Subject: Pump for our new loader range

Hello,

We build compact loaders and crane carriers. Their fixed pumps deliver full flow all day, and much of it only heats the oil. We want a variable displacement axial piston pump for open circuits. It should give the flow our valves ask for, hold its pressure a set margin above the load, and stop at a set limit. We need 6,000 a year.

It must deliver 60 l/min at 1,500 rpm and run up to 2,300 rpm, turning clockwise seen from the shaft end. Work goes on at 220 bar, with short peaks of 280 bar. We want to set the limit anywhere from 100 to 220 bar, and the margin from 15 to 30 bar. The oil is mineral, from -20 to 90 °C, and our return line can put 1.5 bar on the case. The machines live outdoors.

These interfaces are fixed:
- SAE J744 B two-bolt flange: pilot 101.6 mm, bolts 146 mm apart.
- Splined shaft, 13 teeth, 16/32 pitch, reaching 41 mm ahead of the flange.
- SAE J518 code 61 ports with metric bolts: 2 inch suction on the right and 1 inch pressure on the left, seen from the shaft end.
- Drain M22 x 1.5 and load signal M10 x 1, both to ISO 9974.

Behind the flange we have 260 mm of length, 190 mm of width and 240 mm of height. One fitter must be able to lift the pump, so keep it under 25 kg. Our workshops must be able to change the shaft seal and the regulator without opening the case.

We are aiming at a works cost of 450 euros. I understand you have general machining, grinding, gear cutting, sheet metal and welding, with heat treatment nearby, and the usual foundries, forges, moulders and standard-part dealers.

Kind regards,
Purchasing, mobile machines

---

**What 60 litres and 220 bar ask for**

At 1,500 rpm, 60 l/min is 40 cm³ per turn before leakage, so I aim at 45. The next preferred pressure steps above 220 and 280 bar are 250 and 315, and I rate the pump there. Torque at full stroke is 45.1 cm³ × 25 MPa / 2π = 180 N m. I design for 2,600 rpm, to have something in hand over 2,300.

**Tilt the plate, not the barrel**

On a 68 mm piston circle, a bent-axis pump at 25° would have a stroke of 28.7 mm, against 22.1 mm for a plate tilted by 18°. To vary its flow, though, the barrel must swing, and the oil ways must follow it to two flanges that stand still. A tilting plate leaves barrel and ports in line, so I take that.

Nine pistons of 17 mm on a 68 mm circle at 18° give a stroke of 68 × tan 18° = 22.1 mm and 45.1 cm³. Seven pistons would need 19.3 mm bores. Their flow ripple would be about 2.5 % against 1.5 %, and each slipper would carry 7.3 kN in place of 5.7 kN.

**Sliding pairs under 5.7 kN**

The pistons are nitrided steel and need a bronze partner. A barrel turned wholly from bronze starts as a blank of more than 3 kg. Nine pressed-in liners with 1 mm walls weigh 0.18 kg together, so the cost aim decides for a steel barrel with liners.

Bronze slippers are swaged over the piston balls. Oil passes through each piston to a pocket under its slipper and carries about 97 % of the piston's thrust. The barrel runs on a bronze valve plate 6 mm thick, with one long inlet slot and five outlet slots between webs. A tapered groove ahead of each side softens the change of pressure.

One central spring does two jobs. It presses the barrel onto the valve plate. Through three pins, a ball guide and a retainer plate it also holds the slippers on the cradle. Its force is 18.6 N/mm × 24.5 mm = 456 N. I estimate the need at about 410 N at 2,600 rpm.

**A cradle that swings on 30 kN**

Up to five pistons press at once: 5 × 5.67 kN / cos 18° = 30 kN. The cradle rests in two bought shells lined with bronze and PTFE, each 17 mm wide. The pressing pistons are all on one side, so the shell there takes about 22 kN. Even if only 50 mm of its arc bears, that is 26 MPa against a rated 140.

The cradle's axis lies 5 mm above the shaft's, so the pistons' thrust helps the bias spring toward full flow. A 26 mm control piston pushes it flat. At 250 bar it gives 531 mm² × 25 MPa × 43.6 mm = 580 N m. At a margin of 15 bar it still gives 35 N m, against about 20 N m from the spring and the pistons' thrust.

A control bore parallel to the shaft would have to clear the 95 mm barrel. Its axis would lie at least 60 mm up, plus a wall, and the cradle's arm would grow with it. Tilted by 22°, the bore reaches down to an arm of 54 mm. Two milled heels on the cradle meet the housing half a degree past zero, so every pump can reach zero flow.

**Two spools beside the hump**

The pressure limit could be a small relief valve in the signal line. The limit would then move whenever someone reset the margin, so each job gets its own spool and spring.

Both spools are the same 6 mm piece, which saves a part number. An 8 mm spool would need 1,257 N of spring at 250 bar; this one needs 707 N. The cut-off stage uses two nested springs and moves 47 bar per turn. The sensing stage moves 4 bar per turn.

The cut-off's range must end between 220 and 250 bar. If only the screw's head stopped it, on the locknut, the springs could be pressed 8.4 mm, or 8.4 × 47.5 = 399 bar, and with the nut removed that stop would be gone. So the screw ends on a shoulder inside the housing, and pushes the springs' disc through a 3 mm stem. Fully in, the springs are pressed 4.9 mm when the spool meters: 4.9 × 47.5 = 233 bar. A pull of 5 N m on the key puts about 4.2 kN on the shoulder's 10 mm², or 420 MPa, so this housing is 42CrMo4.

The window from 220 to 250 bar is only 0.6 mm of screw travel, and springs vary by more, so each stem is turned 1 mm too long. On the test bench the fitter sets 235 bar, turns the screw on to its stop with the pressure off, and grinds that travel off the stem.

The regulator body is about 55 mm high. Behind the port block it would break the 260 mm limit, and on top of the control bore's hump it would use up the whole 240 mm of height. It therefore sits on a pad beside the hump, on four M6 screws.

**Shaft, bearings and seal**

The shaft is 42CrMo4. Its thinnest place is the 18 mm neck behind the drive spline: 16 × 180 N m / (π × 18³) = 157 MPa in shear. The pistons' side load averages 4.5 × 5.67 kN × tan 18° = 8.3 kN and acts in the plane of their balls. The barrel's spline reaches past that plane, so the load does not tip the barrel off its valve plate.

Two taper roller bearings carry the shaft. Their cups stay in the castings when the pump is opened, and one shim sets both. Because the case may see 1.5 bar, I choose a pressure-type shaft seal rated at 4 bar.

**Iron castings with straight drillings**

The control bore and oil ways in the housing see outlet pressure. With about 5 mm of wall round the 30 mm plug thread, 315 bar gives 31.5 × 15 / 5 = 95 MPa. Common ductile iron yields at about 250 MPa. The thread's notch isn't in that sum, so the wall's fatigue strength must still be worked out. I would not trust sand-cast aluminium with it. The 25 kg limit leaves room for iron.

At 6,000 a year, sand casting with cores suits the housing and port block, since no drill can make a kidney-shaped passage. Castings ask for about 1.5° of draft and 2.5 mm of stock on machined faces. The regulator is cast solid and drilled. Smaller oil ways are straight drillings closed by expander plugs, which is cheaper than coring them.

The cradle is also cast, then ground, nitrided and lapped. Shaft, barrel, pistons, spools, slippers and spring housings are turned. The barrel's through spline is broached and the shaft's splines are hobbed. The retainer plate is blanked, and the springs are coiled.

**What we buy**

Bearings, cradle shells, shaft seal, circlips, pins, screws, O-rings, plugs and restrictors are bought, mostly from catalogues.

**Closing the case last**

1. The front cup and cradle shells go into the housing, then the shaft with its front cone.
2. Bias spring, cradle, control rod, control piston and plug follow. The rod goes down the control bore, guided by hand through the open rear.
3. The barrel, with liners, spring, pistons, slippers and retainer, slides onto the spline, followed by shim and rear cone.
4. The port block carries the rear cup, which stands 4 mm proud and centres the valve plate. Four M12 screws close the joint.
5. The shaft seal and its circlip go in from the front. The finished regulator is screwed on top.

**Check against the brief**

- **60 l/min at 1,500 rpm:** to be tested. The pistons sweep 67.7 l/min, so up to 11 % may leak.
- **2,300 rpm:** to be tested; the barrel spring's margin is an estimate.
- **220 bar, peaks of 280:** rated at 250 and 315, to be proved by pressure and endurance tests. The pressure kidney in the port block is the place to watch, and its stress must be calculated first.
- **Limit 100 to 220 bar:** to be tested on the bench. The screw gives 52 to 233 bar by calculation.
- **Margin 15 to 30 bar:** met by calculation. The spring is pressed 2.2 to 8.7 mm when the spool meters, and at 3.9 bar/mm that is 9 to 34 bar.
- **1.5 bar in the case:** met by the seal's rating, 4 bar at 3,000 rpm.
- **-20 to 90 °C, outdoors:** to be tested. The outer castings are painted. Blackening wouldn't keep rust off the spring housings, so they, their adjusting screws and locknuts are zinc-plated, which adds some cost.
- **Interfaces and rotation:** met in their main sizes: pilot 101.58 mm, bolts 146 mm apart, 13 teeth, shaft 41 mm out, suction on the right. The case has two M22 drains, and the fitter must plug the one he doesn't pipe. The drive spline's fit must be gauged.
- **Room:** met, with 233 mm of 260 behind the flange, 171 mm of 190 in width and 215 mm of 240 in height.
- **Mass under 25 kg:** met, about 21 kg.
- **Seal and regulator changed with the case closed:** met; for the seal, the pump must come off the engine.
- **6,000 a year:** not shown yet. The processes suit it, but the hours for grinding, honing and bench setting must be set against our capacity.
- **450 euros:** not costed. Liners, a common spool, drilled oil ways and catalogue parts serve it, but machine times and suppliers' prices must be added up before release.

Three weak spots remain. At 250 bar I estimate 100 N m to bring the cradle back to full flow, against 67 N m of friction, so worn shells could make it sluggish. Its return must be timed on worn shells; if it is slow, the cradle's axis must lie higher. The bias spring bends as its seat swings, and needs a fatigue test. The cut-off's stem suits only the springs it was ground for, so disc and springs must be changed together and set on the bench again. I can't release the pump until the stop inside the cut-off housing has held an overtightened screw in a test.

design.py (build123d, millimetres) builds the pieces and their assembly, and ends with product, the parts list, where each made piece names the folder of its shop programs. Its other words: bodies: what moves as one, the first standing still; joins: how the copies of a body hold; joints: a tree, each at 0 in the pose drawn; after: joints that move first; holds_by: the pair that keeps a setting, or hand, or load; flexible: thin and springy; stops: copies that meet at the end of a range; loops: pins that close a linkage; followers: pushed along until they touch; springs: their two ends; order: each copy with the way it comes from, and how far; show: about six seconds of the product at work; stands: false if it is held, hung or bolted down; mounted: what a wall, door or bench holds; part_of: the larger machine; yearly: how many are made in a year; spec: the ratings, loads, sizes and flows of such a product; turn: leaves its place by turning; fills: oil, gas, sand, potting or vacuum in a vessel, not drawn; tolerances: datums, sizes and fits that matter, by piece. Part 1 of 2:

FILE: design.py
"""Variable displacement axial piston pump: 45 cm3/rev, 250 bar, clockwise, with load sensing and pressure cut-off."""
from functools import cache
from math import acos, cos, degrees, pi, radians, sin, sqrt, tan

from build123d import *


# Stations (_X) run along the shaft from the flange's face; y and z count from the shaft's axis.
AXIS_Z = 76
STOCK, DRAFT = 2.5, 1.5  # castings: machining stock, degrees
PLAY, FIT, PIN_FIT = 0.03, 0.02, 0.015  # on the diameter: pistons in their bores; bearings and pins, pressed

# Rotating group
PISTONS, PISTON_D, PITCH_R, SWASH = 9, 17, 34, 18
STROKE = 2 * PITCH_R * tan(radians(SWASH))
PIVOT_X, JOINT_X = 72, 156
PIVOT_Z = 5  # the cradle's axis lies above the shaft's, so that the pistons' thrust strokes the pump up
OVER = 0.5  # degrees past zero stroke to the stop, so that every pump reaches zero
GUIDE_TRAVEL = PIVOT_Z * (sin(radians(SWASH)) + sin(radians(OVER)))
BALL_R, NECK_R, NECK_FILLET, BALL_FLAT = 6.5, 4, 1.5, 6.2
PISTON_SHOULDER, PISTON_L, HOLLOW_D, HOLLOW_L, OIL_D = 9, 57, 11, 43, 2
SOLE, SOLE_D, SOLE_T, SKIRT_D, LIP_D, LIP = 12, 22, 3.5, 15.4, 13.8, 2.5
SOLE_POCKET_D, SOLE_POCKET, WELL_D, WELL = 12, 0.5, 5, 6.8
RETAINER_D, RETAINER_T, RETAINER_PITCH_R, RETAINER_HOLE = 97, 2.9, 34.9, 19
GUIDE_R, GUIDE_NOSE, GUIDE_BACK, GUIDE_FLOOR = 22, 14, 3, 10
SLEEVE_X, SLEEVE_D = 65, 35  # the barrel's spline reaches into the ball guide, where the pistons' side load acts
HUB_X, BARREL_X, CYLINDER_END_X, PLATE_X = 78, 90, 142.5, 150
LINER_D, LINER_L, LINER_LEAD, CYLINDER_END_D = 19, 47.5, (0.3, 1.2), 17.5  # the piston runs out of its liner into the wider end
LINER_FIT, LINER_CLOSES = 0.035, 0.03  # on the diameter: pressed in, the honed bore closes to PISTON_D
BARREL_D, HUB_D, CHAMBER_D, CHAMBER_X, CLIP_X = 95, 46, 42, 103, 144.5
LAND_ID, LAND_OD, RELIEF = 57, 79, 0.5  # oil on these lands balances 90 % of the pistons' thrust, behind the plate 80 %
PORT_W, PORT_ARC = 7, 16
PUSH_PIN_D, PUSH_PIN_L, PUSH_PIN_R, PUSH_HOLE, WASHER_T = 3, 30, 19.3, 3.2, 2.5
PLATE_D, PLATE_BORE, PLATE_T = 92, 42.1, JOINT_X - PLATE_X
INLET_START, INLET_ARC, OUTLET_START, OUTLET_ARC, OUTLET_STEP = 28, 128, 212, 8, 29  # both open late, behind a damping groove
DAMPER_R, DAMPER_DEPTH, DAMPER_START = 2, 1.8, 14
TIMING_R, NOTCH_W = 43.5, 4.2
PLATE_SLOTS = [(INLET_START, INLET_ARC)] + [(OUTLET_START + k * OUTLET_STEP, OUTLET_ARC) for k in range(5)]

# Shaft: ANSI B92.1 splines, 16/32 pitch, 30 degrees; the drive end is SAE J744 22-4
MODULE, FLANK, DRIVE_TEETH, BARREL_TEETH = 25.4 / 16, 30, 13, 18
TOOTH_PLAY, SPACE_PLAY = 0.06, 0.1  # side fit: off the shaft's teeth, and on the hubs' spaces
TIP_X, DRIVE_END_X, LAND_X, DRIVE_D, DRIVE_NECK_D = -41, -16, -4, 22, 18
SPLINE_X, SPLINE_END_X, SPLINE_D, WAIST_D, COLLAR_D, COLLAR_L, SEAT_FILLET = 56, 85, 30, 26, 41, 2, 0.8
TIP_THREAD, TIP_THREAD_L = 6, 14
TRACK_D = 34.9  # within the seal's h11, and the front cone passes it freely
SLIP = 0.01  # the rear cone slides off by hand, for the shim and the rotating group
FRONT_BEARING, REAR_BEARING = (35, 62, 18, 14), (20, 42, 15, 12)  # ISO 355 32007, 32004: bore, outside, width, cup
FRONT_CUP_X, REAR_CUP_X, SHIM_T = 9, 164, 1  # the shim is picked to set the bearings
COLLAR_X, JOURNAL_X = FRONT_CUP_X + FRONT_BEARING[2], REAR_CUP_X - REAR_BEARING[2] - SHIM_T

# Cradle and stroking parts
CRADLE_BACK, CRADLE_H, CRADLE_TOP, CRADLE_W, CRADLE_SIDE, CRADLE_END = 33.5, 49, 54, 50, 24, 16
CRADLE_ROOF = 55  # beside its arm it stays so near the shaft's axis at full stroke
BACK_SLOPE = 3  # degrees: thick under the spring's seat, and clear of the front bearing below
ARM_H, ARM_BACK_H, ARM_W, ROD_ARM = 61.5, 52, 14, 54
JOURNAL_R, JOURNAL_Y, SHELL_T, SHELL_W, SHELL_ARC = 49, 31, 3, 17, 80
SHELL_Y, SEAT_R, CHEEK_Y = CRADLE_W - SHELL_W / 2, JOURNAL_R + SHELL_T, CRADLE_W + 0.15
CRADLE_R = JOURNAL_R - PLAY
SHELL_HOLE, SHELL_SINK = 3.4, 7.2
BIAS_Z, BIAS_X, BIAS_SEAT_X, BIAS_POCKET_R = 49, 7, 55.5, 14
BIAS_DISH, BIAS_DISH_Z, BIAS_FILLET = (19, 24, 14), 45, 5  # radii and depth; it runs out flat into the shaft's hole
BIAS_ROCK = 35  # degrees: above the spring's axis its seat falls away, so that the end coil rocks as the cradle swings
BIAS_SPIGOT, BIAS_SPIGOT_H, BIAS_FOOT = (16, 6), 7, 3  # an oval, which locates the coil in the plane of the swing
SHAFT_HOLE_R, SHAFT_HOLE_SWEEP = 21, 8  # it widens toward the back, on the side where the shaft sweeps
HEELS, HEEL_D, HEEL_H = [(39, -25.5), (39, 25.5)], 9, 4  # milled pads that meet the housing's stop
CONTROL_TILT, CONTROL_D, CONTROL_L, CONTROL_SOCKET, CONTROL_MOUTH, CONTROL_PAD = 22, 26, 34, 12, 14, (12, 2)
FUNNEL_D, FUNNEL_L = 21, 6  # gathers the rod's ball from the bore's wall
SOCKET_R, ROD_BALL_R, ROD_D, ROD_NECK_R, ROD_NECK_L, ROD_FLAT = 5, 4.95, 10, 3.5, 7, 4.8
CONTROL_AT = Vector(159, 0, 90.5)
CONTROL_WAY = Vector(-cos(radians(CONTROL_TILT)), 0, -sin(radians(CONTROL_TILT)))

# Screw plugs: diameter, pitch, length, the seal's thickness; then collar, its height, hexagon socket
SMALL_PLUG, BORE_PLUG = (10, 1, 8, 1, 14, 3.5, 5), (30, 1.5, 16, 2.5, 36, 5, 14)
PLUG_SEAL_D, PLUG_RECESS = 12, 0.8  # the small one is ISO 9974-2: a flat ring in its collar seals on the port's face
LEAD_IN = 30  # degrees, before an O-ring's seat
EXPANDER_D, EXPANDER_L, ORIFICE_D, ORIFICE_L = 6, 6, 4, 4  # ribbed sleeves, drawn as spread into their holes
DOWEL_D, DOWEL_DEPTH, DOWEL_PLAY, TIMING_D, TIMING_DEPTH = 6, 9, 0.07, 4, 6

# Housing; the flange is SAE J744 B, two bolts
PILOT_D, PILOT_L, RECESS_D, RECESS_X = 101.58, 9.5, 87, -6.5
BOLT_Y, SLOT_W, FLANGE_T, FLANGE_R = 73, 14.3, 12.5, 65
BOLT_SEAT, BOLT_SEAT_Y = (12, 36, 5), 60  # milled behind each ear
FLANGE = [(0, -80), (84, -21), (86.5, 0), (84, 21), (13, 70.5)]
SEAL_D, SEAL_X, SEAL_W, SHOULDER_D = 52, -2, 6, 50  # DIN 3760 seat
CAGE_D, CAGE_L = 55, 4  # room behind the front cup for the cage and for a puller's claws
SEAL_CLIP, BARREL_CLIP = (55, 2.15, 2, 4.7), (44.5, 1.85, 1.75, 4.1)  # DIN 472: groove, its width, thickness, ring's width
BODY = [(-6, 60, 58, 55), (23, 65, 63, 49), (52, 67.5, 66, 40), (81, 68, 67, 34),  # x, half width, half height, corner
        (110, 68.5, 68, 30), (139, 69, 70, 21), (168, 69, 70.5, 19)]
RIDGE = [(-8, 15, 89, 8), (18, 23, 89.5, 8), (44, 25, 89.5, 8), (70, 25, 91.5, 12),
         (96, 25, 97, 18), (122, 25, 103.5, 21), (148, 25, 109.5, 21), (174, 25, 115.5, 21)]
WALL_X = 21  # inside of the front wall
ROOM = [(WALL_X, 56, 54, 45), (52, 59.5, 58, 34), (85, 60, 59, 41), (118, 59.5, 59, 50), (151, 59, 59, 55), (184, 59, 59, 55)]
CHANNEL, CHANNEL_W = [(WALL_X, 30), (WALL_X, 72), (70, 74), (104, 86), (115, 56), (115, 30)], 34  # room for arm and rod
ROOF_X, ROOF_L, ROOF_Z = 126, 32, 54  # the wall under the control bore
STOP_Y, STOP_Z, SADDLE_X, SADDLE_Z = 30, 33, 33, 36
STOP_X = PIVOT_X + GUIDE_TRAVEL - CRADLE_BACK - HEEL_H - (HEELS[0][0] + HEEL_D / 2) * sin(radians(OVER))
RIDGE_FRONT, RIDGE_LEAN, HUMP_Y, HUMP_Z = (8, 0, 70.5), 18, 24, 68  # the hump overhangs the joint face
DRAIN_X, DRAIN_Z, SIDE_DRAIN_X, SIDE_DRAIN_R, SIDE_DRAIN_TILT = 39, 87.9, 111.5, 81, 45
SIDE_WAY = Vector(0, cos(radians(SIDE_DRAIN_TILT)), -sin(radians(SIDE_DRAIN_TILT)))
DISH_R, DISH_D = 80.5, 33  # flats for a fitting, on both near corners
SCOOP_X, SCOOP_Y, SCOOP_R, SCOOP_L, SCOOP_SLOPE = 15, 60.5, 55, 52, 12  # a shallow hollow behind each ear, for the bolt's head
PANEL_Y, PANEL = 70.5, [(82, 36), (114, 31)]  # x and radius of its two ends
BLOCK_SCREWS = [(y, z) for y in (-50, 50) for z in (-57, 57)]
DOWELS = [(-35, 62), (35, -62)]
FEED_Y, FEED_Z, GALLERY_X, GALLERY_Y, GALLERY_Z = 35, 63, 144.5, 53, 74.5  # oil to and from the compensator
PAD_X, PAD_Y, LEDGE_X, LEDGE_Y, LEDGE_Z, FOOT = 78, 71, 93, 41, 85.5, (17, 39, -22, 22)

# Port block: SAE J518 code 61, suction 2 inch; pressure 1 inch
BLOCK_T, BLOCK_TOP, PORT_X, PORT_Y, SUCTION_D, PRESSURE_D = 24, 71, 38, 76, 50, 25
RIM_X, RIM_TAPER, SCREW_SEAT_X = 15, 32, 21  # the rim falls away toward the back, and the screw heads stand clear
NOTCH_Z = HUMP_Z - 0.5
PLATE_SIDE = [(50, -AXIS_Z), (67.5, -64), (69.5, 0), (67.5, BLOCK_TOP)]
SUCTION_FLANGE, SUCTION_EDGE = [(-10, 51.5), (66, 51.5), (75.5, 35), (76.5, 0)], 10
SUCTION_BOLTS, PRESSURE_BOLTS = (42.9, 77.8), (26.2, 52.4)
DOME, PRESSURE_FLANGE = [(0, 10), (56, 10), (46, 44), (0, 47)], (5, 64, 49, 90, 37)
SUCTION_WALL, PRESSURE_WALL = 7, 10.5
KIDNEY_W, KIDNEY_ARC, KIDNEY_DEPTH, CROSS_X = 10, 128, 33, 9
OUTLET_FUNNEL, OUTLET_ROUND, OUTLET_END_Y = 48, 20, 29.5  # the pressure kidney's floor slopes at 45 degrees to its passage
KIDNEYS = {side: (-90 * side - KIDNEY_ARC / 2, KIDNEY_ARC) for side in (-1, 1)}
MOUTH_W, MOUTH_L, MOUTH_CUT = 5, 6, 8  # a kidney's mouth is cast narrow, and milled to the width of the valve plate's slots
JOINT_RING, GROOVE_W, GROOVE_DEPTH = (124, 2), 2.8, 1.5
FACE_RING, FACE_SEAT = (5, 1.5), ("spot", 8.2, 1.15)

# Compensator, from its nose and its sole
VALVE_AT, VALVE_L, VALVE_STEP, LUG_Z = Vector(79, 45, 84), 87, 10, 21
CUTOFF_Z, SENSE_Z, SIGNAL_PORT, SIGNAL_BOSS_R = 16, 43.5, (67, -20, 40), 9
PROW_X, VALVE_ROW = 10.5, 14  # the first section of the body, and the step to the next
VALVE_BODY = [(10, 10.5, 40), (10.2, 11, 44), (10.4, 12.8, 40), (10.6, 15, 28),  # radii: upper barrel, lower barrel, hollow between
              (10.8, 15.5, 24), (11, 15.5, 24), (11.2, 15.5, 24)]
NOSE = [(-4, 7.5, 7.6), (4, 7.8, 8.6), (12, 8.2, 12.5), (20, 8.2, 15)]  # x, half width, half height
VALVE_SOLE = [(2.5, 0), (6.8, 10), (7.2, 22.5), (17, 22.5), (24, 16), (35, 16), (42, 22.5), (52, 22.5), (54, 0)]
LUG_R, LUG_EDGE, LUG_CROWN, PROW_R, END_BOSS_R, VALVE_BOSS = 6, 4, 350, 5, 8.8, (66, -15.5, 13, 5)
VALVE_SCREWS = [(x, y) for x in (13, 46) for y in (-16.5, 16.5)]
P_X, A_X, LINK_X, T_X, P_TILT, BLEED_TILT, VENT_Z = 17, 28, 38, 47, 11, 20, 8
SPOOL_D, SPOOL_PLAY, SPOOL_NECK, SPOOL_L, SPOOL_LIFT = 6, 0.015, 4, 52, 2  # it meters at half its lift
SPOOL_GROOVES, SPOOL_HOLE, SPOOL_CROSS = [(4.5, 17), (21, 32.5), (35.5, 41)], 1.5, 9
SEAT_T, SEAT_CONE, SPIGOT_L, DISC_T, DISC_GROOVE, DISC_LEAD, END_WALL, ADJUSTER_D = 3, 2, 3, 6, 2, 0.4, 7.5, 6
LOCKNUT_T = 3
STEM_D, STEM_HOLE, UNDERCUT = 3, 3.2, 2  # the cut-off's screw ends on a shoulder, and reaches the disc through its stem
BLEED_AT = Vector(64, 0, 35.2)
BLEED_WAY = Vector(-cos(radians(BLEED_TILT)), 0, -sin(radians(BLEED_TILT)))
CUTOFF = dict(x=0, z=CUTOFF_Z, thread=(22, 1, 13.5, 1.5), floor=55, hexagon=28, length=41,
              bore=16.5, seat=19.5, spigot=5, spring=45, screw=16, turns=(-3.5, 0.3),
              stem=6.8, stop=5)  # the shoulder ends it at 233 bar; the stem is turned 1 mm longer, and ground on the test bench
SENSE = dict(x=VALVE_STEP, z=SENSE_Z, thread=(14, 1, 11.5, 1.5), floor=64, hexagon=18, length=29,
             bore=9, seat=11.5, spigot=5.4, spring=28, screw=25, turns=(-3.5, 3), stem=0, stop=0)

# Springs: wire, outside, active coils, free length, fitted length
BARREL_SPRING = (4, 40, 3, 59, CLIP_X - PIVOT_X - GUIDE_BACK - PUSH_PIN_L - 2 * WASHER_T)  # 455 N
BIAS_SPRING = (2.8, 26, 7, 70, BIAS_SEAT_X - BIAS_X)  # 155 to 240 N
OUTER_SPRING = (3.2, 16, 5, 48.6, CUTOFF["spring"])  # with the inner one 218 bar, 47 bar a turn
INNER_SPRING = (1.7, 8.6, 8, *OUTER_SPRING[3:])  # its spigot keeps it clear of the outer one
SENSE_SPRING = (1.4, 8.5, 10, 32.7, SENSE["spring"])  # 22 bar, 4 bar a turn

UP = (Align.CENTER, Align.CENTER, Align.MIN)
DOWN = (Align.CENTER, Align.CENTER, Align.MAX)
FLIP = Rot(180, 0, 0)
AXIAL = Plane((0, 0, 0), x_dir=(0, 0, 1), z_dir=(1, 0, 0)).location  # z along the shaft, x up, y toward the suction side
TILTED = AXIAL * Pos(0, 0, PIVOT_X) * Rot(0, -SWASH, 0)
JOURNAL_AT = (TILTED.inverse() * Pos(PIVOT_X, 0, PIVOT_Z)).position  # in the cradle
ROD_FRONT = (TILTED * Pos(ROD_ARM, 0, -SOLE)).position
ROD_REAR = CONTROL_AT + CONTROL_WAY * (BORE_PLUG[2] + CONTROL_SOCKET)
ROD_L = (ROD_REAR - ROD_FRONT).length


def gland(d, pitch, length, cord, *_):
    """Neck diameter, seat diameter and length of the O-ring's room behind a thread: 20 % squeeze."""
    return d - 2 * pitch, d - 2 * pitch + 1.6 * cord, cord + pitch


def port(thread, depth):
    """The steps of a tapped port with an O-ring seat."""
    (d, pitch, length, cord), (_, seat, room) = thread[:4], gland(*thread)
    return [("spot", d - pitch, depth), ("spot", seat, room), ("chamfer", seat + cord / 2, 2), ("tap", d, length + 1.6 * pitch, pitch)]


def tapped(d, pitch, length):
    return [("drill", round(d - pitch, 1), length + 2 * pitch), ("tap", d, length, pitch)]


def reamed(d, length, first="drill", last="ream"):
    return [(first, round(d - (0.2 if d < 13 else 0.5), 1), length + 1), (last, d, length)]


def flange_bolts(y, pattern):
    return [(PORT_X + i * pattern[0] / 2, y, k * pattern[1] / 2) for i in (-1, 1) for k in (-1, 1)]


def seat_x(stage):
    return stage["x"] + SMALL_PLUG[2] + SPOOL_L - SEAT_CONE


def nose_length(stage):
    """A spring housing's nose stops the seat at the end of the spool's lift."""
    return VALVE_L - seat_x(stage) - SEAT_T - SPOOL_LIFT


# Holes: mouths, direction, and steps of (kind, diameter, depth, pitch); a "face" clears what stands so far before the mouth
# ISO 9974 M22 x 1.5; the fitter pipes one drain and plugs the other
DRAIN = [("face", 34, 14), ("drill", 20.5, 26), ("spot", 22.5, 2.5), ("tap", 22, 22, 1.5)]
GAUGE_PORT = [("spot", 9, 11.2), ("tap", 10, 9.6, 1)]  # ISO 9974-1 M10 x 1
EXPANDER = reamed(EXPANDER_D, EXPANDER_L, first="spot")


def crossing(x, to_y, z):
    """A plugged drilling from the far side of the compensator's pad."""
    return [(x, PAD_Y - 3, z)], (0, -1, 0), [("face", 10, 5), EXPANDER[1], ("drill", 4.5, PAD_Y - 3 - to_y)]


HOUSING_HOLES = {
    "bearing seat": ([(WALL_X + 3, 0, 0)], (-1, 0, 0), [("bore", FRONT_BEARING[1] - FIT, WALL_X + 3 - FRONT_CUP_X)]),
    "cage room": ([(FRONT_CUP_X, 0, 0)], (-1, 0, 0), [("bore", CAGE_D, CAGE_L)]),
    "shell screws": ([(PIVOT_X - SEAT_R + 0.1, y, PIVOT_Z) for y in (-SHELL_Y, SHELL_Y)], (-1, 0, 0), tapped(3, 0.5, 7)),
    "block screws": ([(JOINT_X, *p) for p in BLOCK_SCREWS], (-1, 0, 0), [("drill", 10.2, 24.5), ("tap", 12, 21.8, 1.75)]),
    "dowels": ([(JOINT_X, *p) for p in DOWELS], (-1, 0, 0), [("ream", DOWEL_D - PIN_FIT, DOWEL_DEPTH)]),
    "control bore": ([CONTROL_AT], CONTROL_WAY,
                     [("face", 70, 5), ("spot", CONTROL_D - 0.5, 63), *port(BORE_PLUG, 22), ("bore", CONTROL_D, 62.5)]),
    "top drain": ([(DRAIN_X, 0, DRAIN_Z)], (0, 0, -1), [*DRAIN, ("chamfer", 23.3, 1.2)]),
    "drain rim": ([(DRAIN_X, 0, RIDGE[2][2])], (0, 0, -1), [("chamfer", 34.8, 1.2)]),
    "side drain": ([Vector(SIDE_DRAIN_X, 0, 0) - SIDE_WAY * SIDE_DRAIN_R], SIDE_WAY, DRAIN),
    "valve screws": ([VALVE_AT + p for p in VALVE_SCREWS], (0, 0, -1), tapped(6, 1, 11)),
    "feed gallery": ([(JOINT_X, FEED_Y, FEED_Z)], (-1, 0, 0), [("drill", 5, JOINT_X - VALVE_AT.X - P_X + 3)]),
    "feed port": ([VALVE_AT + (P_X, 0)], (0, 0, -1), [("drill", 4, VALVE_AT.Z - FEED_Z)]),
    "feed crossing": crossing(VALVE_AT.X + P_X, FEED_Y, FEED_Z),
    "control gallery": ([(JOINT_X, GALLERY_Y, GALLERY_Z)], (-1, 0, 0), [("drill", 5, JOINT_X - VALVE_AT.X - A_X + 3), *EXPANDER]),
    "control port": ([VALVE_AT + (A_X, 0)], (0, 0, -1), [("drill", 4, VALVE_AT.Z - GALLERY_Z)]),
    "port crossing": crossing(VALVE_AT.X + A_X, VALVE_AT.Y - 3, GALLERY_Z),
    "control crossing": crossing(GALLERY_X, 8, GALLERY_Z),
    "tank port": ([VALVE_AT + (T_X, 0)], (0, 0, -1), [("drill", 4, 44)]),
}
CROSSINGS = ("control crossing", "port crossing", "feed crossing")
BLOCK_HOLES = {
    "bearing seat": ([(0, 0, 0)], (1, 0, 0), [("spot", 36, 11), ("bore", REAR_BEARING[1] - FIT, REAR_CUP_X - JOINT_X)]),
    "puller notches": ([(REAR_CUP_X - JOINT_X, 0, z) for z in (-16.5, 16.5)], (1, 0, 0), [("spot", 8, 3)]),
    "screw holes": ([(0, *p) for p in BLOCK_SCREWS], (1, 0, 0), [("drill", 13.5, BLOCK_T)]),
    "screw seats": ([(SCREW_SEAT_X, *p) for p in BLOCK_SCREWS], (-1, 0, 0), [("face", 21, 56)]),
    "dowels": ([(0, *p) for p in DOWELS], (1, 0, 0), reamed(DOWEL_D + DOWEL_PLAY, 8)),
    "timing pin": ([(0, 0, TIMING_R)], (1, 0, 0), reamed(TIMING_D - PIN_FIT, TIMING_DEPTH)),
    "feed port": ([(0, FEED_Y, FEED_Z)], (1, 0, 0), [FACE_SEAT, ("drill", 4, CROSS_X)]),
    "feed crossing": ([(CROSS_X, FEED_Y, BLOCK_TOP)], (0, 0, -1), [("drill", 5, 58), *EXPANDER]),
    "suction bolts": (flange_bolts(-PORT_Y, SUCTION_BOLTS), (0, 1, 0), tapped(12, 1.75, 18)),
    "pressure bolts": (flange_bolts(PORT_Y, PRESSURE_BOLTS), (0, -1, 0), tapped(10, 1.5, 17)),
}
VALVE_HOLES = {
    "screw holes": ([(*p, 0) for p in VALVE_SCREWS], (0, 0, 1), [("drill", 6.6, LUG_Z + 3)]),
    "screw seats": ([(*p, LUG_Z) for p in VALVE_SCREWS], (0, 0, -1), [("face", 11.6, 33)]),
    "O-ring seats": ([(x, 0, 0) for x in (P_X, A_X, T_X)], (0, 0, 1), [FACE_SEAT]),
    "control port": ([(A_X, 0, 0)], (0, 0, 1), [("drill", 4, CUTOFF_Z + 4)]),
    "link": ([(LINK_X, 0, 0)], (0, 0, 1), [("drill", 4, SENSE_Z + 4), *EXPANDER]),
    "tank port": ([(T_X, 0, 0)], (0, 0, 1), [("drill", 4, SENSE_Z)]),
    "feed port": ([(P_X, 0, 0)], (sin(radians(P_TILT)), 0, cos(radians(P_TILT))), [("drill", 4, SENSE_Z + 1)]),
    "cut-off chamber": ([(VALVE_L, 0, CUTOFF_Z)], (-1, 0, 0), port(CUTOFF["thread"], VALVE_L - CUTOFF["floor"])),
    "sensing chamber": ([(VALVE_L, 0, SENSE_Z)], (-1, 0, 0), port(SENSE["thread"], VALVE_L - SENSE["floor"])),
    "vent": ([(CUTOFF["floor"], 0, VENT_Z)], (-1, 0, 0), reamed(ORIFICE_D, CUTOFF["floor"] - LINK_X - 1)),
    "bleed": ([BLEED_AT - BLEED_WAY * 10], BLEED_WAY, reamed(ORIFICE_D, 27, first="spot")),
    "cut-off bore": ([(CUTOFF["x"], 0, CUTOFF_Z)], (1, 0, 0), [*GAUGE_PORT, *reamed(SPOOL_D, 56, last="hone")]),
    "sensing bore": ([(SENSE["x"], 0, SENSE_Z)], (1, 0, 0), [("face", 19, 5), *GAUGE_PORT, *reamed(SPOOL_D, 56, last="hone")]),
    "signal port": ([SIGNAL_PORT], (0, 1, 0), [("face", 21, 4), *GAUGE_PORT, ("drill", 4, 16)]),
}


def drillings(holes):
    """What a table of holes takes away."""
    cuts = []
    for mouths, way, steps in holes.values():
        for mouth in mouths:
            for kind, d, depth, *_ in steps:
                start, end = (-depth, 0) if kind == "face" else (-1.5, depth)
                plane = Plane(mouth, z_dir=way).offset(start)
                if kind == "chamfer":
                    cuts.append(Solid.make_cone(*(d / 2 - z * tan(radians(LEAD_IN)) for z in (start, end)), end - start, plane))
                else:
                    cuts.append(Solid.make_cylinder(d / 2, end - start, plane))
    return cuts


def polar(r, angle):
    return r * cos(radians(angle)), r * sin(radians(angle))


def spline_outline(teeth, inner, outer, play):
    """Involute teeth between two diameters, with a gap on +x; play widens them to the spaces of a hub."""
    base = MODULE * teeth * cos(radians(FLANK))
    involute = lambda d: tan(acos(base / d)) - acos(base / d)
    flank = [(d / 2, degrees((pi * MODULE / 2 + play) / (MODULE * teeth) + involute(MODULE * teeth) - involute(d)))
             for d in (inner, (inner + outer) / 2, outer)]
    return [[polar(r, 360 * (k + 0.5) / teeth + side * half) for r, half in flank[::-side]] for k in range(teeth) for side in (-1, 1)]


def spline_face(flanks):
    with BuildSketch() as teeth:
        with BuildLine():
            for flank, following in zip(flanks, flanks[1:] + flanks[:1]):
                ThreePointArc(*flank)
                Line(flank[-1], following[0])
        make_face()
    return teeth.sketch


def root_d(teeth):
    return MODULE * (teeth - 1.5)


HUB_BORE = MODULE * (BARREL_TEETH - 1)
HUB_SPLINE = spline_outline(BARREL_TEETH, HUB_BORE, SPLINE_D + 0.6, SPACE_PLAY)


def kidney(start, arc, width):
    """A round-ended slot on the pistons' circle."""
    with BuildSketch() as slot:
        with BuildLine(mode=Mode.PRIVATE):
            middle = CenterArc((0, 0), PITCH_R, start, arc)
        SlotArc(middle, width)
    return slot.sketch


def turned(*outline):
    """A solid of revolution about z, from (radius, z) corners."""
    with BuildPart() as piece:
        with BuildSketch(Plane.XZ):
            Polygon(*outline, align=None)
        revolve(axis=Axis.Z)
    return piece.part


def lofted(rows):
    """A smooth body through rounded sections whose sides lean in from z = 0."""
    sections = []
    for x, w, h, corner in rows:
        centre = Vector(w - (h - corner) * tan(radians(DRAFT)) - corner / cos(radians(DRAFT)), h - corner)
        arc = [centre + polar(corner, angle) for angle in (DRAFT, 45, 90)]
        a, b, c, d = ([(x, i * p.X, k * p.Y) for p in arc[::i * k]] for i, k in ((1, 1), (-1, 1), (-1, -1), (1, -1)))
        runs = [[(x, w, 0), a[0]], a, [a[2], b[0]], b, [b[2], (x, -w, 0)], [(x, -w, 0), c[0]], c, [c[2], d[0]], d, [d[2], (x, w, 0)]]
        sections.append(Wire([Edge.make_three_point_arc(*run) if len(run) == 3 else Edge.make_line(*run) for run in runs]))
    return Solid.make_loft(sections)


def pad(x0, x1, y0, y1, top, corner=0.0, edge=0.0, both=False, taper=DRAFT):
    """A drafted block that rises from the parting at z = 0, with round corners and edges."""
    with BuildPart() as block:
        with Locations((x0, y0, 0)):
            Box(x1 - x0, y1 - y0, top, align=Align.MIN)
        draft(block.faces().sort_by(Axis.Z)[1:5], Plane.XY, taper)
        if corner:
            fillet(block.edges().sort_by(Axis.Z)[4:8], corner)
        if edge:
            fillet(block.edges().group_by(Axis.Z)[-1], edge)
        if both:
            mirror(about=Plane.XY)
    return block.part


def blended(body, boss, radius, start=10, end=JOINT_X + 5):
    """A body and a boss, with a fillet where they meet between two stations."""
    whole = body + boss
    return whole.fillet(radius, [e for e in new_edges(body, boss, combined=whole) if start < e.center().X < end])


def scoops():
    """Wide cones that graze the sides, and run out at the panel's nose."""
    with BuildPart() as cone:
        Cone(SCOOP_R, SCOOP_R - SCOOP_L * tan(radians(SCOOP_SLOPE)), SCOOP_L, align=UP)
        fillet(cone.edges().sort_by(Axis.Z)[0], 3)
    return [Pos(SCOOP_X, side * (SCOOP_Y + SCOOP_R)) * AXIAL * cone.part for side in (-1, 1)]


@cache
def housing_casting():
    """The outside as cast, parted at z = 0."""
    with BuildPart() as ridge:
        add(lofted(RIDGE))
        split(bisect_by=Plane.XY.offset(40))
        split(bisect_by=Plane(RIDGE_FRONT, z_dir=(cos(radians(RIDGE_LEAN)), 0, -sin(radians(RIDGE_LEAN)))))
        fillet(ridge.faces().sort_by(Axis.X)[0].edges().sort_by(Axis.Z)[1:], 7)
    with BuildPart() as panel:
        with BuildSketch(Plane.XZ.offset(PANEL_Y - 6)):
            (front, large), (rear, small) = PANEL
            touch = degrees(acos((large - small) / (rear - front)))
            with BuildLine():
                nose, tail = CenterArc((front, 0), large, touch, 360 - 2 * touch), CenterArc((rear, 0), small, -touch, 2 * touch)
                Line(nose @ 1, tail @ 0)
                Line(tail @ 1, nose @ 0)
            make_face()
        extrude(amount=7, taper=50)
        add(pad(0, JOINT_X, -PANEL_Y, PANEL_Y, 60, both=True), mode=Mode.INTERSECT)
    with BuildPart() as flange:
        with BuildSketch(Plane.YZ) as outline:
            Polygon(*FLANGE, *[(-y, z) for y, z in FLANGE[:0:-1]], align=None)
            fillet([v for v in outline.vertices() if abs(v.X) > 1 and abs(v.Y) > 1], 8)
            fillet(outline.vertices().sort_by(Axis.Y)[0], FLANGE_R)
        extrude(amount=20, both=True)
        add(pad(-STOCK - 1.5, FLANGE_T + 2, -100, 100, 80, both=True), mode=Mode.INTERSECT)
        add(blended(lofted([(x, w - 0.1, h - 0.1, r) for x, w, h, r in BODY]), flange.part, 2), mode=Mode.REPLACE)
        split(bisect_by=Plane.YZ.offset(FLANGE_T + 8), keep=Keep.BOTTOM)
    body = blended(lofted(BODY), ridge.part, 5, start=0)
    body = blended(body, pad(LEDGE_X, JOINT_X, -LEDGE_Y, 0, LEDGE_Z, 7, 4), 2.5)
    body = blended(body, FLIP * pad(*FOOT, AXIS_Z, 4, 2), 3)
    body = blended(body, panel.part, 3)
    with BuildPart() as casting:
        add(body)
        add(pad(PAD_X, 180, 0, PAD_Y, VALVE_AT.Z + STOCK, 4, taper=1.1))
        with BuildPart(mode=Mode.INTERSECT):
            add(pad(1, JOINT_X + STOCK + 1.5, -90, 90, 120, both=True))
            add(pad(JOINT_X - 20, JOINT_X + 14, -HUMP_Y - 8, HUMP_Y + 8, 120))
            split(bisect_by=Plane(CONTROL_AT, z_dir=CONTROL_WAY).offset(-STOCK))
        with BuildPart():
            with Locations(Plane.YZ):
                Cylinder(PILOT_D / 2 + STOCK, 20, align=DOWN)
            add(pad(-PILOT_L - STOCK - 1, 5, -90, 90, 60, both=True), mode=Mode.INTERSECT)
        add(flange.part)
        with Locations(*[Plane((SIDE_DRAIN_X, 0, 0), z_dir=(0, -SIDE_WAY.Y, side * SIDE_WAY.Z)).offset(DISH_R) for side in (-1, 1)]):
            Cone(DISH_D / 2, DISH_D / 2 + 12, 12, align=UP, mode=Mode.SUBTRACT)
        with Locations(Plane((SIDE_DRAIN_X, 0, 0), z_dir=-SIDE_WAY).offset(SIDE_DRAIN_R + 1.5)):
            Cone(22, 16, 14, align=DOWN)
        add(scoops(), mode=Mode.SUBTRACT)
    return casting.part


@cache
def housing_core():
    """The room inside as cast, with its prints."""
    with BuildPart() as saddles:
        with Locations(*[(SADDLE_X, side * (CRADLE_W - SHELL_W + 20), PIVOT_Z) for side in (-1, 1)]):
            Box(30, 40, 2 * SADDLE_Z, align=(Align.MAX, Align.CENTER, Align.CENTER))
        with Locations((PIVOT_X, 0, PIVOT_Z)):
            Cylinder(SEAT_R - STOCK, 2 * (CHEEK_Y - STOCK), rotation=(90, 0, 0), mode=Mode.SUBTRACT)
    with BuildPart() as core:
        add(lofted(ROOM))
        add(saddles.part, mode=Mode.SUBTRACT)
        with Locations((STOP_X + STOCK, 0, STOP_Z)):
            Box(40, 2 * STOP_Y, 30, align=(Align.MAX, Align.CENTER, Align.MIN), mode=Mode.SUBTRACT)
        with Locations((ROOF_X, 0, ROOF_Z)):
            Box(ROOF_L, CHANNEL_W - 2, 20, align=UP, mode=Mode.SUBTRACT)
        with BuildSketch(Plane.XZ) as channel:
            Polygon(*CHANNEL[::-1], align=None)
            fillet(channel.vertices(), 4)
        extrude(amount=CHANNEL_W / 2, both=True)
        with Locations(Plane.YZ.offset(WALL_X + 1)):
            Cylinder(SHOULDER_D / 2 - STOCK, 60, align=DOWN)
        with Locations(Pos(BIAS_X, 0, BIAS_Z) * AXIAL):
            Cone(BIAS_POCKET_R, BIAS_POCKET_R + 1, 20, align=UP)
    return core.part


JOINT_BOXES = [[(JOINT_X, -90, -90), (180, 90, HUMP_Z)], [(JOINT_X, HUMP_Y, 40), (180, 90, 120)], [(JOINT_X, -90, 40), (180, -HUMP_Y, 120)]]
PAD_CUTS = [((190, 49), (125, 49)), ((125, 46), (PAD_X, 46))]  # the cutter keeps off the wall of the control bore's mouth
PAD_CUT_W = 50
STOP_BOX = [(STOP_X, -STOP_Y - 2, STOP_Z - 20), (STOP_X + 6, STOP_Y + 2, CRADLE_H + 2)]
PILOT = [(SHOULDER_D / 2, WALL_X), (SHOULDER_D / 2, SEAL_X + SEAL_W), (SEAL_D / 2, SEAL_X + SEAL_W), (SEAL_D / 2, RECESS_X + 0.8),
         (SEAL_D / 2 + 0.3, RECESS_X), (RECESS_D / 2 - 2, RECESS_X), (RECESS_D / 2, -PILOT_L),
         (PILOT_D / 2 - 1, -PILOT_L), (PILOT_D / 2, 1 - PILOT_L), (PILOT_D / 2, 0), (92, 0)]


def make_housing():
    with BuildPart() as housing:
        add(housing_casting())
        add(housing_core(), mode=Mode.SUBTRACT)
        add(AXIAL * turned(*PILOT, (92, -20), (0, -20), (0, WALL_X)), mode=Mode.SUBTRACT)
        with Locations(Plane.YZ.offset(SEAL_X)):
            Cylinder(SEAL_CLIP[0] / 2, SEAL_CLIP[1], align=DOWN, mode=Mode.SUBTRACT)
        for low, high in (*JOINT_BOXES, STOP_BOX):
            with Locations(low):
                Box(*(Vector(high) - low), align=Align.MIN, mode=Mode.SUBTRACT)
        with BuildSketch(Plane.XY.offset(VALVE_AT.Z)):
            for start, end in PAD_CUTS:
                SlotCenterPoint((Vector(start) + end) / 2, end, PAD_CUT_W)
        extrude(amount=30, mode=Mode.SUBTRACT)
        with BuildSketch(Plane.YZ), Locations((BOLT_Y + 10, 0), (-BOLT_Y - 10, 0)):
            SlotCenterToCenter(20, SLOT_W)
        extrude(amount=FLANGE_T + 1, mode=Mode.SUBTRACT)
        for side in (-1, 1):
            with BuildSketch(Plane.XZ.offset(side * BOLT_SEAT_Y)), Locations((FLANGE_T, 0)):
                RectangleRounded(*BOLT_SEAT, align=(Align.MIN, Align.CENTER))
            extrude(amount=side * 40, mode=Mode.SUBTRACT)
            with BuildSketch(Plane.XZ.offset(side * JOURNAL_Y)), Locations((PIVOT_X, PIVOT_Z)):
                Circle(SEAT_R)
                Rectangle(PIVOT_X, 2 * SADDLE_Z + 6, align=(Align.MAX, Align.CENTER), mode=Mode.INTERSECT)
            extrude(amount=side * (CHEEK_Y - JOURNAL_Y), mode=Mode.SUBTRACT)
        add(drillings(HOUSING_HOLES), mode=Mode.SUBTRACT)
    return housing.part


@cache
def block_casting():
    """The outside as cast, parted at z = 0; x counts from the joint face."""
    reach = PORT_Y + STOCK + 1
    with BuildPart() as dome:  # over the kidneys
        add(AXIAL * turned(*DOME))
        fillet(dome.edges().filter_by(GeomType.CIRCLE).sort_by(Axis.X)[-1], 10)
    with BuildPart() as cover:
        with BuildSketch(Plane.YZ) as plate:
            Polygon(*PLATE_SIDE, *[(-y, z) for y, z in PLATE_SIDE[::-1]], align=None)
            fillet([v for v in plate.vertices() if abs(v.Y) > 1], 16)
        extrude(amount=RIM_X, both=True)
        extrude(cover.faces().sort_by(Axis.X)[-1], BLOCK_T - RIM_X + 2, taper=RIM_TAPER)
        fillet(cover.edges().filter_by_position(Axis.X, RIM_X - 0.1, RIM_X + 0.1), 6)
        add(pad(-10, BLOCK_T, -90, 90, 80, both=True), mode=Mode.INTERSECT)
    with BuildPart() as casting:
        add(blended(cover.part, dome.part, 5))
        with BuildPart():
            with BuildSketch(Plane.XZ.offset(PORT_Y - SUCTION_EDGE)) as flange:
                Polygon(*[(x, -z) for x, z in SUCTION_FLANGE[:-1]], *SUCTION_FLANGE[::-1], align=None)
                fillet([v for v in flange.vertices() if v.X > 1 and abs(v.Y) > 1], 8)
            extrude(amount=20)
            extrude(flange.sketch, -22, taper=13)
            add(pad(-8, 100, -90, 30 - PORT_Y, 60, both=True), mode=Mode.INTERSECT)
        with BuildPart() as tube:
            with Locations(Plane((PORT_X, -60, 0), x_dir=(-1, 0, 0), z_dir=(0, 1, 0))):
                Cylinder(SUCTION_D / 2 + SUCTION_WALL, 58, align=UP)
                fillet(tube.edges().sort_by(Axis.Y)[-1], 8)
                Cylinder(PRESSURE_D / 2 + PRESSURE_WALL, 120, align=UP)
        add(pad(*PRESSURE_FLANGE, 5, 4, both=True))
        add(pad(-STOCK - 1.5, 90, -reach, reach, 80, both=True), mode=Mode.INTERSECT)
    return casting.part


@cache
def block_core(side):
    """The passage from a flange to its kidney, with its prints; -1 is the suction side."""
    r = (SUCTION_D if side < 0 else PRESSURE_D) / 2
    depth, end_y = (KIDNEY_DEPTH, r - PITCH_R - 3) if side < 0 else (OUTLET_FUNNEL, OUTLET_END_Y)
    with BuildPart() as core:
        with BuildSketch(Plane(AXIAL).offset(depth)):
            add(kidney(*KIDNEYS[side], KIDNEY_W))
        extrude(amount=MOUTH_L - depth)
        if side > 0:
            with BuildSketch(Plane.XZ) as funnel:
                Polygon((0, -depth), (depth, 0), (0, depth), align=None)
                fillet(funnel.vertices().sort_by(Axis.X)[-1], OUTLET_ROUND)
            extrude(amount=-PORT_Y, mode=Mode.INTERSECT)
        fillet([e for e in core.edges() if e.bounding_box().min.X > MOUTH_CUT], 3)
        fillet(core.edges().group_by(Axis.X)[0], 2)
        with BuildSketch(Plane(AXIAL).offset(MOUTH_L)):
            add(kidney(*KIDNEYS[side], MOUTH_W))
        extrude(amount=-MOUTH_L - 15)
        with BuildPart() as passage:
            with Locations(Plane((PORT_X, end_y, 0), z_dir=(0, side, 0))):
                Cylinder(r, PORT_Y + 15, align=UP)
            fillet(passage.edges().sort_by(Axis.Y)[0 if side > 0 else -1], 0.7 * r)
    return core.part


def make_port_block():
    with BuildPart() as block:
        add(block_casting())
        with Locations((50, 0, 0)):
            Box(100, 2 * PORT_Y, 200, mode=Mode.INTERSECT)
        with Locations((0, 0, NOTCH_Z)):  # clears the hump
            Box(60, PAD_CUT_W, 10, align=UP, mode=Mode.SUBTRACT)
        add([block_core(-1), block_core(1)], mode=Mode.SUBTRACT)
        with BuildSketch(Plane.YZ):
            Circle(JOINT_RING[0] / 2 + GROOVE_W)
            Circle(JOINT_RING[0] / 2, mode=Mode.SUBTRACT)
        extrude(amount=GROOVE_DEPTH, mode=Mode.SUBTRACT)
        with BuildSketch(Plane(AXIAL)):
            add([kidney(*mouth, PORT_W) for mouth in KIDNEYS.values()])
        extrude(amount=MOUTH_CUT, mode=Mode.SUBTRACT)
        add(drillings(BLOCK_HOLES), mode=Mode.SUBTRACT)
    return block.part


FRONT_SEAT_R, REAR_SEAT_R = (FRONT_BEARING[0] + FIT) / 2, (REAR_BEARING[0] - SLIP) / 2
RUN_OUT_R, RUN_OUT_FILLET = REAR_SEAT_R - 0.45, 0.5  # undercut for the grinding wheel
SHAFT = [(DRIVE_D / 2 - 1.5, TIP_X), (DRIVE_D / 2, TIP_X + 1.5), (DRIVE_D / 2, DRIVE_END_X), (DRIVE_NECK_D / 2, DRIVE_END_X + 3.5),
         (DRIVE_NECK_D / 2, LAND_X - 4), (FRONT_BEARING[0] / 2 - 1, LAND_X), (TRACK_D / 2, LAND_X + 2),
         (TRACK_D / 2, FRONT_CUP_X - 2), (FRONT_SEAT_R, FRONT_CUP_X - 1),
         (FRONT_SEAT_R, COLLAR_X), (COLLAR_D / 2, COLLAR_X), (COLLAR_D / 2, COLLAR_X + COLLAR_L),
         (WAIST_D / 2 + 2.5, COLLAR_X + COLLAR_L + 1), (WAIST_D / 2, COLLAR_X + COLLAR_L + 7), (WAIST_D / 2, SPLINE_X - 4),
         (SPLINE_D / 2, SPLINE_X), (SPLINE_D / 2, SPLINE_END_X), (WAIST_D / 2, SPLINE_END_X + 4), (WAIST_D / 2, JOURNAL_X),
         (RUN_OUT_R, JOURNAL_X), (RUN_OUT_R, JOURNAL_X + 1), (REAR_SEAT_R, JOURNAL_X + 2.5),
         (REAR_SEAT_R, REAR_CUP_X - 1.5), (REAR_BEARING[0] / 2 - 0.7, REAR_CUP_X)]
SPLINES = [(DRIVE_TEETH, DRIVE_D, TIP_X, DRIVE_END_X + 3.5), (BARREL_TEETH, SPLINE_D, SPLINE_X - 4, SPLINE_END_X + 4)]


def make_shaft():
    with BuildPart() as shaft:
        with BuildSketch(Plane.XZ) as outline:
            Polygon((0, TIP_X), *SHAFT, (0, REAR_CUP_X), align=None)
            fillet(outline.vertices().sort_by_distance((FRONT_SEAT_R, COLLAR_X))[0], SEAT_FILLET)
            fillet(outline.vertices().sort_by_distance((RUN_OUT_R, JOURNAL_X))[0], RUN_OUT_FILLET)
        revolve(axis=Axis.Z)
        for teeth, d, start, end in SPLINES:
            with BuildSketch(Plane.XY.offset(start)):
                Circle(d / 2 + 1)
                add(spline_face(spline_outline(teeth, root_d(teeth), d + 0.2, -TOOTH_PLAY)), mode=Mode.SUBTRACT)
            extrude(amount=end - start, mode=Mode.SUBTRACT)
        with Locations((0, 0, TIP_X)):
            Cylinder(TIP_THREAD / 2, TIP_THREAD_L, align=UP, mode=Mode.SUBTRACT)
            Cylinder(2.5, TIP_THREAD_L + 3, align=UP, mode=Mode.SUBTRACT)
    return shaft.part


BARREL = [(SLEEVE_D / 2 - 0.5, SLEEVE_X), (SLEEVE_D / 2, SLEEVE_X + 0.5), (SLEEVE_D / 2, HUB_X),
          (HUB_D / 2 - 1, HUB_X), (HUB_D / 2, HUB_X + 1), (HUB_D / 2, BARREL_X - 1), (HUB_D / 2 + 1, BARREL_X),
          (BARREL_D / 2 - 1.5, BARREL_X), (BARREL_D / 2, BARREL_X + 1.5), (BARREL_D / 2, PLATE_X - RELIEF - 1),
          (BARREL_D / 2 - 1, PLATE_X - RELIEF), (LAND_OD / 2 + RELIEF, PLATE_X - RELIEF), (LAND_OD / 2, PLATE_X),
          (LAND_ID / 2, PLATE_X), (LAND_ID / 2 - RELIEF, PLATE_X - RELIEF), (CHAMBER_D / 2, PLATE_X - RELIEF), (CHAMBER_D / 2, CHAMBER_X)]
BARREL_PORTS = [(360 * k / PISTONS - PORT_ARC / 2, PORT_ARC) for k in range(PISTONS)]
CYLINDERS = [polar(PITCH_R, 360 * k / PISTONS) for k in range(PISTONS)]
CYLINDER_L = CYLINDER_END_X - BARREL_X
BARREL_HOLES = {"cylinders": ([(*p, BARREL_X) for p in CYLINDERS], (0, 0, 1), [
    ("spot", CYLINDER_END_D, CYLINDER_L), ("spot", LINER_D - 0.5, LINER_L), ("bore", LINER_D, LINER_L)])}
PUSH_PINS = [polar(PUSH_PIN_R, 120 * k) for k in range(3)]


def make_barrel():
    with BuildPart() as barrel:
        add(turned((0, SLEEVE_X), *BARREL, (0, CHAMBER_X)))
        with Locations((0, 0, CLIP_X + BARREL_CLIP[2])):
            Cylinder(BARREL_CLIP[0] / 2, BARREL_CLIP[1], align=DOWN, mode=Mode.SUBTRACT)
        with BuildSketch(Plane.XY.offset(SLEEVE_X)):
            add(spline_face(HUB_SPLINE))
            with Locations(*PUSH_PINS):
                Circle(PUSH_HOLE / 2)
        extrude(amount=CHAMBER_X - SLEEVE_X, mode=Mode.SUBTRACT)
        add(drillings(BARREL_HOLES), mode=Mode.SUBTRACT)
        with BuildSketch(Plane.XY.offset(CYLINDER_END_X)):
            add([kidney(*slot, PORT_W) for slot in BARREL_PORTS])
        extrude(amount=PLATE_X - CYLINDER_END_X, mode=Mode.SUBTRACT)
    return barrel.part


LINER_R, LINER_BORE_R = (LINER_D + LINER_FIT) / 2, (PISTON_D + LINER_CLOSES) / 2
LINER = [(LINER_R - LINER_LEAD[0], LINER_L), (LINER_R, LINER_L - LINER_LEAD[1]), (LINER_R, 0)]


def make_cylinder_liner():
    return turned(*LINER, (LINER_BORE_R + 0.2, 0), (LINER_BORE_R, 0.4), (LINER_BORE_R, LINER_L))


def ball_and_neck(ball, neck, blend):
    """Where a fillet between a ball at the origin and its neck touches the ball, and the neck."""
    z = sqrt((ball + blend) ** 2 - (neck + blend) ** 2)
    return ((neck + blend) * ball / (ball + blend), z * ball / (ball + blend)), (neck, z)


PISTON_R = (PISTON_D - PLAY) / 2


def make_piston():
    on_ball, on_neck = ball_and_neck(BALL_R, NECK_R, NECK_FILLET)
    flat, shoulder = (sqrt(BALL_R ** 2 - BALL_FLAT ** 2), -BALL_FLAT), (NECK_R + NECK_FILLET, PISTON_SHOULDER)
    with BuildPart() as piston:
        with BuildSketch(Plane.XZ):
            with BuildLine():
                ThreePointArc(flat, (BALL_R, 0), on_ball)
                RadiusArc(on_ball, on_neck, NECK_FILLET)
                neck = Line(on_neck, (NECK_R, PISTON_SHOULDER - NECK_FILLET))
                RadiusArc(neck @ 1, shoulder, NECK_FILLET)
                Polyline(shoulder, (PISTON_R, PISTON_SHOULDER), (PISTON_R, PISTON_L - 0.8), (PISTON_R - 0.4, PISTON_L), (0, PISTON_L),
                         (0, -BALL_FLAT), flat)
            make_face()
        revolve(axis=Axis.Z)
        with Locations((0, 0, PISTON_L)):
            CounterBoreHole(OIL_D / 2, HOLLOW_D / 2, HOLLOW_L)
    return piston.part


CUP_R = BALL_R + 0.03


def make_slipper():
    """As swaged; the origin is the centre of the ball."""
    with BuildPart() as slipper:
        add(turned((0, -SOLE), (SOLE_D / 2, -SOLE), (SOLE_D / 2, SOLE_T - SOLE), (SKIRT_D / 2, SOLE_T - SOLE), (SKIRT_D / 2, 0),
                   (LIP_D / 2, LIP), (0, LIP)))
        Sphere(CUP_R, mode=Mode.SUBTRACT)
        CounterBoreHole(OIL_D / 4, WELL_D / 2, WELL)
        with Locations((0, 0, -SOLE)):  # oil in this pocket carries 97 % of the piston's thrust
            Cylinder(SOLE_POCKET_D / 2, SOLE_POCKET, align=UP, mode=Mode.SUBTRACT)
    return slipper.part


RETAINER_HOLES = [polar(RETAINER_PITCH_R, 360 * k / PISTONS) for k in range(PISTONS)]


def make_retainer_plate():
    """The origin is the centre of the ball guide."""
    with BuildPart() as plate:
        with BuildSketch(Plane.XY.offset(SOLE_T - SOLE)):
            Circle(RETAINER_D / 2)
            with Locations(*RETAINER_HOLES):
                Circle(RETAINER_HOLE / 2, mode=Mode.SUBTRACT)
        extrude(amount=RETAINER_T)
        Sphere(GUIDE_R + PLAY, mode=Mode.SUBTRACT)
    return plate.part


GUIDE_CUP_R = SLEEVE_D / 2 + 0.2


def make_ball_guide():
    with BuildPart() as guide:
        with BuildSketch(Plane.XZ):
            with BuildLine():
                nose = RadiusArc((GUIDE_R, 0), (sqrt(GUIDE_R ** 2 - GUIDE_NOSE ** 2), -GUIDE_NOSE), GUIDE_R)
                Polyline(nose @ 1, (0, -GUIDE_NOSE), (0, -GUIDE_FLOOR), (GUIDE_CUP_R, -GUIDE_FLOOR), (GUIDE_CUP_R, GUIDE_BACK),
                         (GUIDE_R, GUIDE_BACK), nose @ 0)
            make_face()
        revolve(axis=Axis.Z)
        extrude(spline_face(HUB_SPLINE), GUIDE_NOSE, both=True, mode=Mode.SUBTRACT)
    return guide.part


PLATE_BACK = [(PLATE_D / 2, PLATE_T - RELIEF), (LAND_OD / 2 + RELIEF, PLATE_T - RELIEF), (LAND_OD / 2, PLATE_T),
              (LAND_ID / 2, PLATE_T), (LAND_ID / 2 - RELIEF, PLATE_T - RELIEF), (PLATE_BORE / 2, PLATE_T - RELIEF)]
DAMPERS = [(Vector(*polar(PITCH_R, dead + DAMPER_START), -DAMPER_R), Vector(*polar(PITCH_R, slot), DAMPER_DEPTH - DAMPER_R))
           for dead, slot in ((0, INLET_START), (180, OUTLET_START))]  # the axis of a groove that deepens from nothing to its slot


def make_valve_plate():
    """The running face is z = 0; one long inlet slot, five outlets between webs, a damping groove before each side."""
    with BuildPart() as plate:
        add(turned((PLATE_BORE / 2, 0), (PLATE_D / 2, 0), *PLATE_BACK))
        with BuildSketch():
            add([kidney(*slot, PORT_W) for slot in PLATE_SLOTS])
            with Locations((TIMING_R + 5, 0)):
                SlotCenterToCenter(10, NOTCH_W)
        extrude(amount=PLATE_T, mode=Mode.SUBTRACT)
        for tip, end in DAMPERS:
            with Locations(Plane(tip, z_dir=end - tip)):
                Cylinder(DAMPER_R, (end - tip).length, align=UP, mode=Mode.SUBTRACT)
    return plate.part

@cache
def cradle_casting():
    """The origin is the centre of the ball guide, the sliding face at z = -SOLE; it is drawn from the sand toward +z."""
    half = [(CRADLE_TOP, CRADLE_END), (CRADLE_SIDE, CRADLE_W + STOCK), (-CRADLE_SIDE, CRADLE_W + STOCK), (-CRADLE_H, CRADLE_END)]
    seat = TILTED.inverse() * AXIAL * Pos(BIAS_Z, 0, BIAS_SEAT_X) * FLIP
    with BuildPart() as spigot:
        with BuildSketch(Plane(seat.position).offset(BIAS_SPIGOT_H)):
            SlotOverall(*BIAS_SPIGOT)
        extrude(amount=-2 * BIAS_SPIGOT_H, taper=DRAFT)
        fillet(spigot.edges().group_by(Axis.Z)[0], 1.5)
    with BuildPart() as dish:
        Cone(*BIAS_DISH, align=UP)
        fillet(dish.edges().sort_by(Axis.Z)[0], BIAS_FILLET)
    with BuildPart() as cradle:
        with BuildSketch(Plane.XY.offset(STOCK - SOLE)) as outline:
            Polygon(*half, *[(x, -y) for x, y in half[::-1]], align=None)
            fillet(outline.vertices(), 6)
        extrude(amount=-45, taper=DRAFT)
        with BuildPart(mode=Mode.INTERSECT):
            with Locations(JOURNAL_AT):
                Cylinder(JOURNAL_R + STOCK, 120, rotation=(90, 0, 0))
            with Locations(Pos(0, 0, -CRADLE_BACK) * Rot(0, BACK_SLOPE, 0)):
                Box(130, 120, CRADLE_BACK, align=UP)
                add(Pos(0, 0, -30) * pad(-70, 70, -JOURNAL_Y - 2, JOURNAL_Y + 2, 30, edge=2), mode=Mode.SUBTRACT)
        with BuildSketch(Plane(TILTED.inverse() * AXIAL)), Locations(*[(CRADLE_ROOF, side * STOP_Y) for side in (-1, 1)]):
            RectangleRounded(30, 40, 10, align=(Align.MIN, Align.CENTER))
        extrude(amount=2 * PIVOT_X, mode=Mode.SUBTRACT)
        for z, h, w in ((STOCK - SOLE, ARM_H + 0.5, ARM_W), (-CRADLE_BACK, ARM_BACK_H, ARM_W - 1)):
            with BuildSketch(Plane.XY.offset(z)), Locations((h, 0)):
                RectangleRounded(h - 36, 2 * w, 6, align=(Align.MAX, Align.CENTER))
        loft()
        with BuildSketch(Plane.XY.offset(STOCK - SOLE)):
            Circle(SHAFT_HOLE_R)
        with BuildSketch(Plane.XY.offset(-CRADLE_BACK - HEEL_H)), Locations((-SHAFT_HOLE_SWEEP / 2, 0)):
            Circle(SHAFT_HOLE_R + 1 + SHAFT_HOLE_SWEEP / 2)
        loft(mode=Mode.SUBTRACT)
        for angle in (0, BIAS_ROCK):
            add(seat * Rot(0, angle, 0) * Pos(BIAS_DISH_Z - BIAS_Z, 0) * dish.part, mode=Mode.SUBTRACT)
        add(blended(cradle.part, spigot.part, BIAS_FOOT), mode=Mode.REPLACE)
        with Locations(*[(*p, -CRADLE_BACK) for p in HEELS]):
            Cone(HEEL_D / 2 - 0.2, HEEL_D / 2 + 0.1, HEEL_H + 2, align=DOWN)
    return cradle.part


CRADLE_HOLES = {"heels": ([(*p, -CRADLE_BACK - HEEL_H) for p in HEELS], (0, 0, 1), [("face", HEEL_D + 2, 3)])}
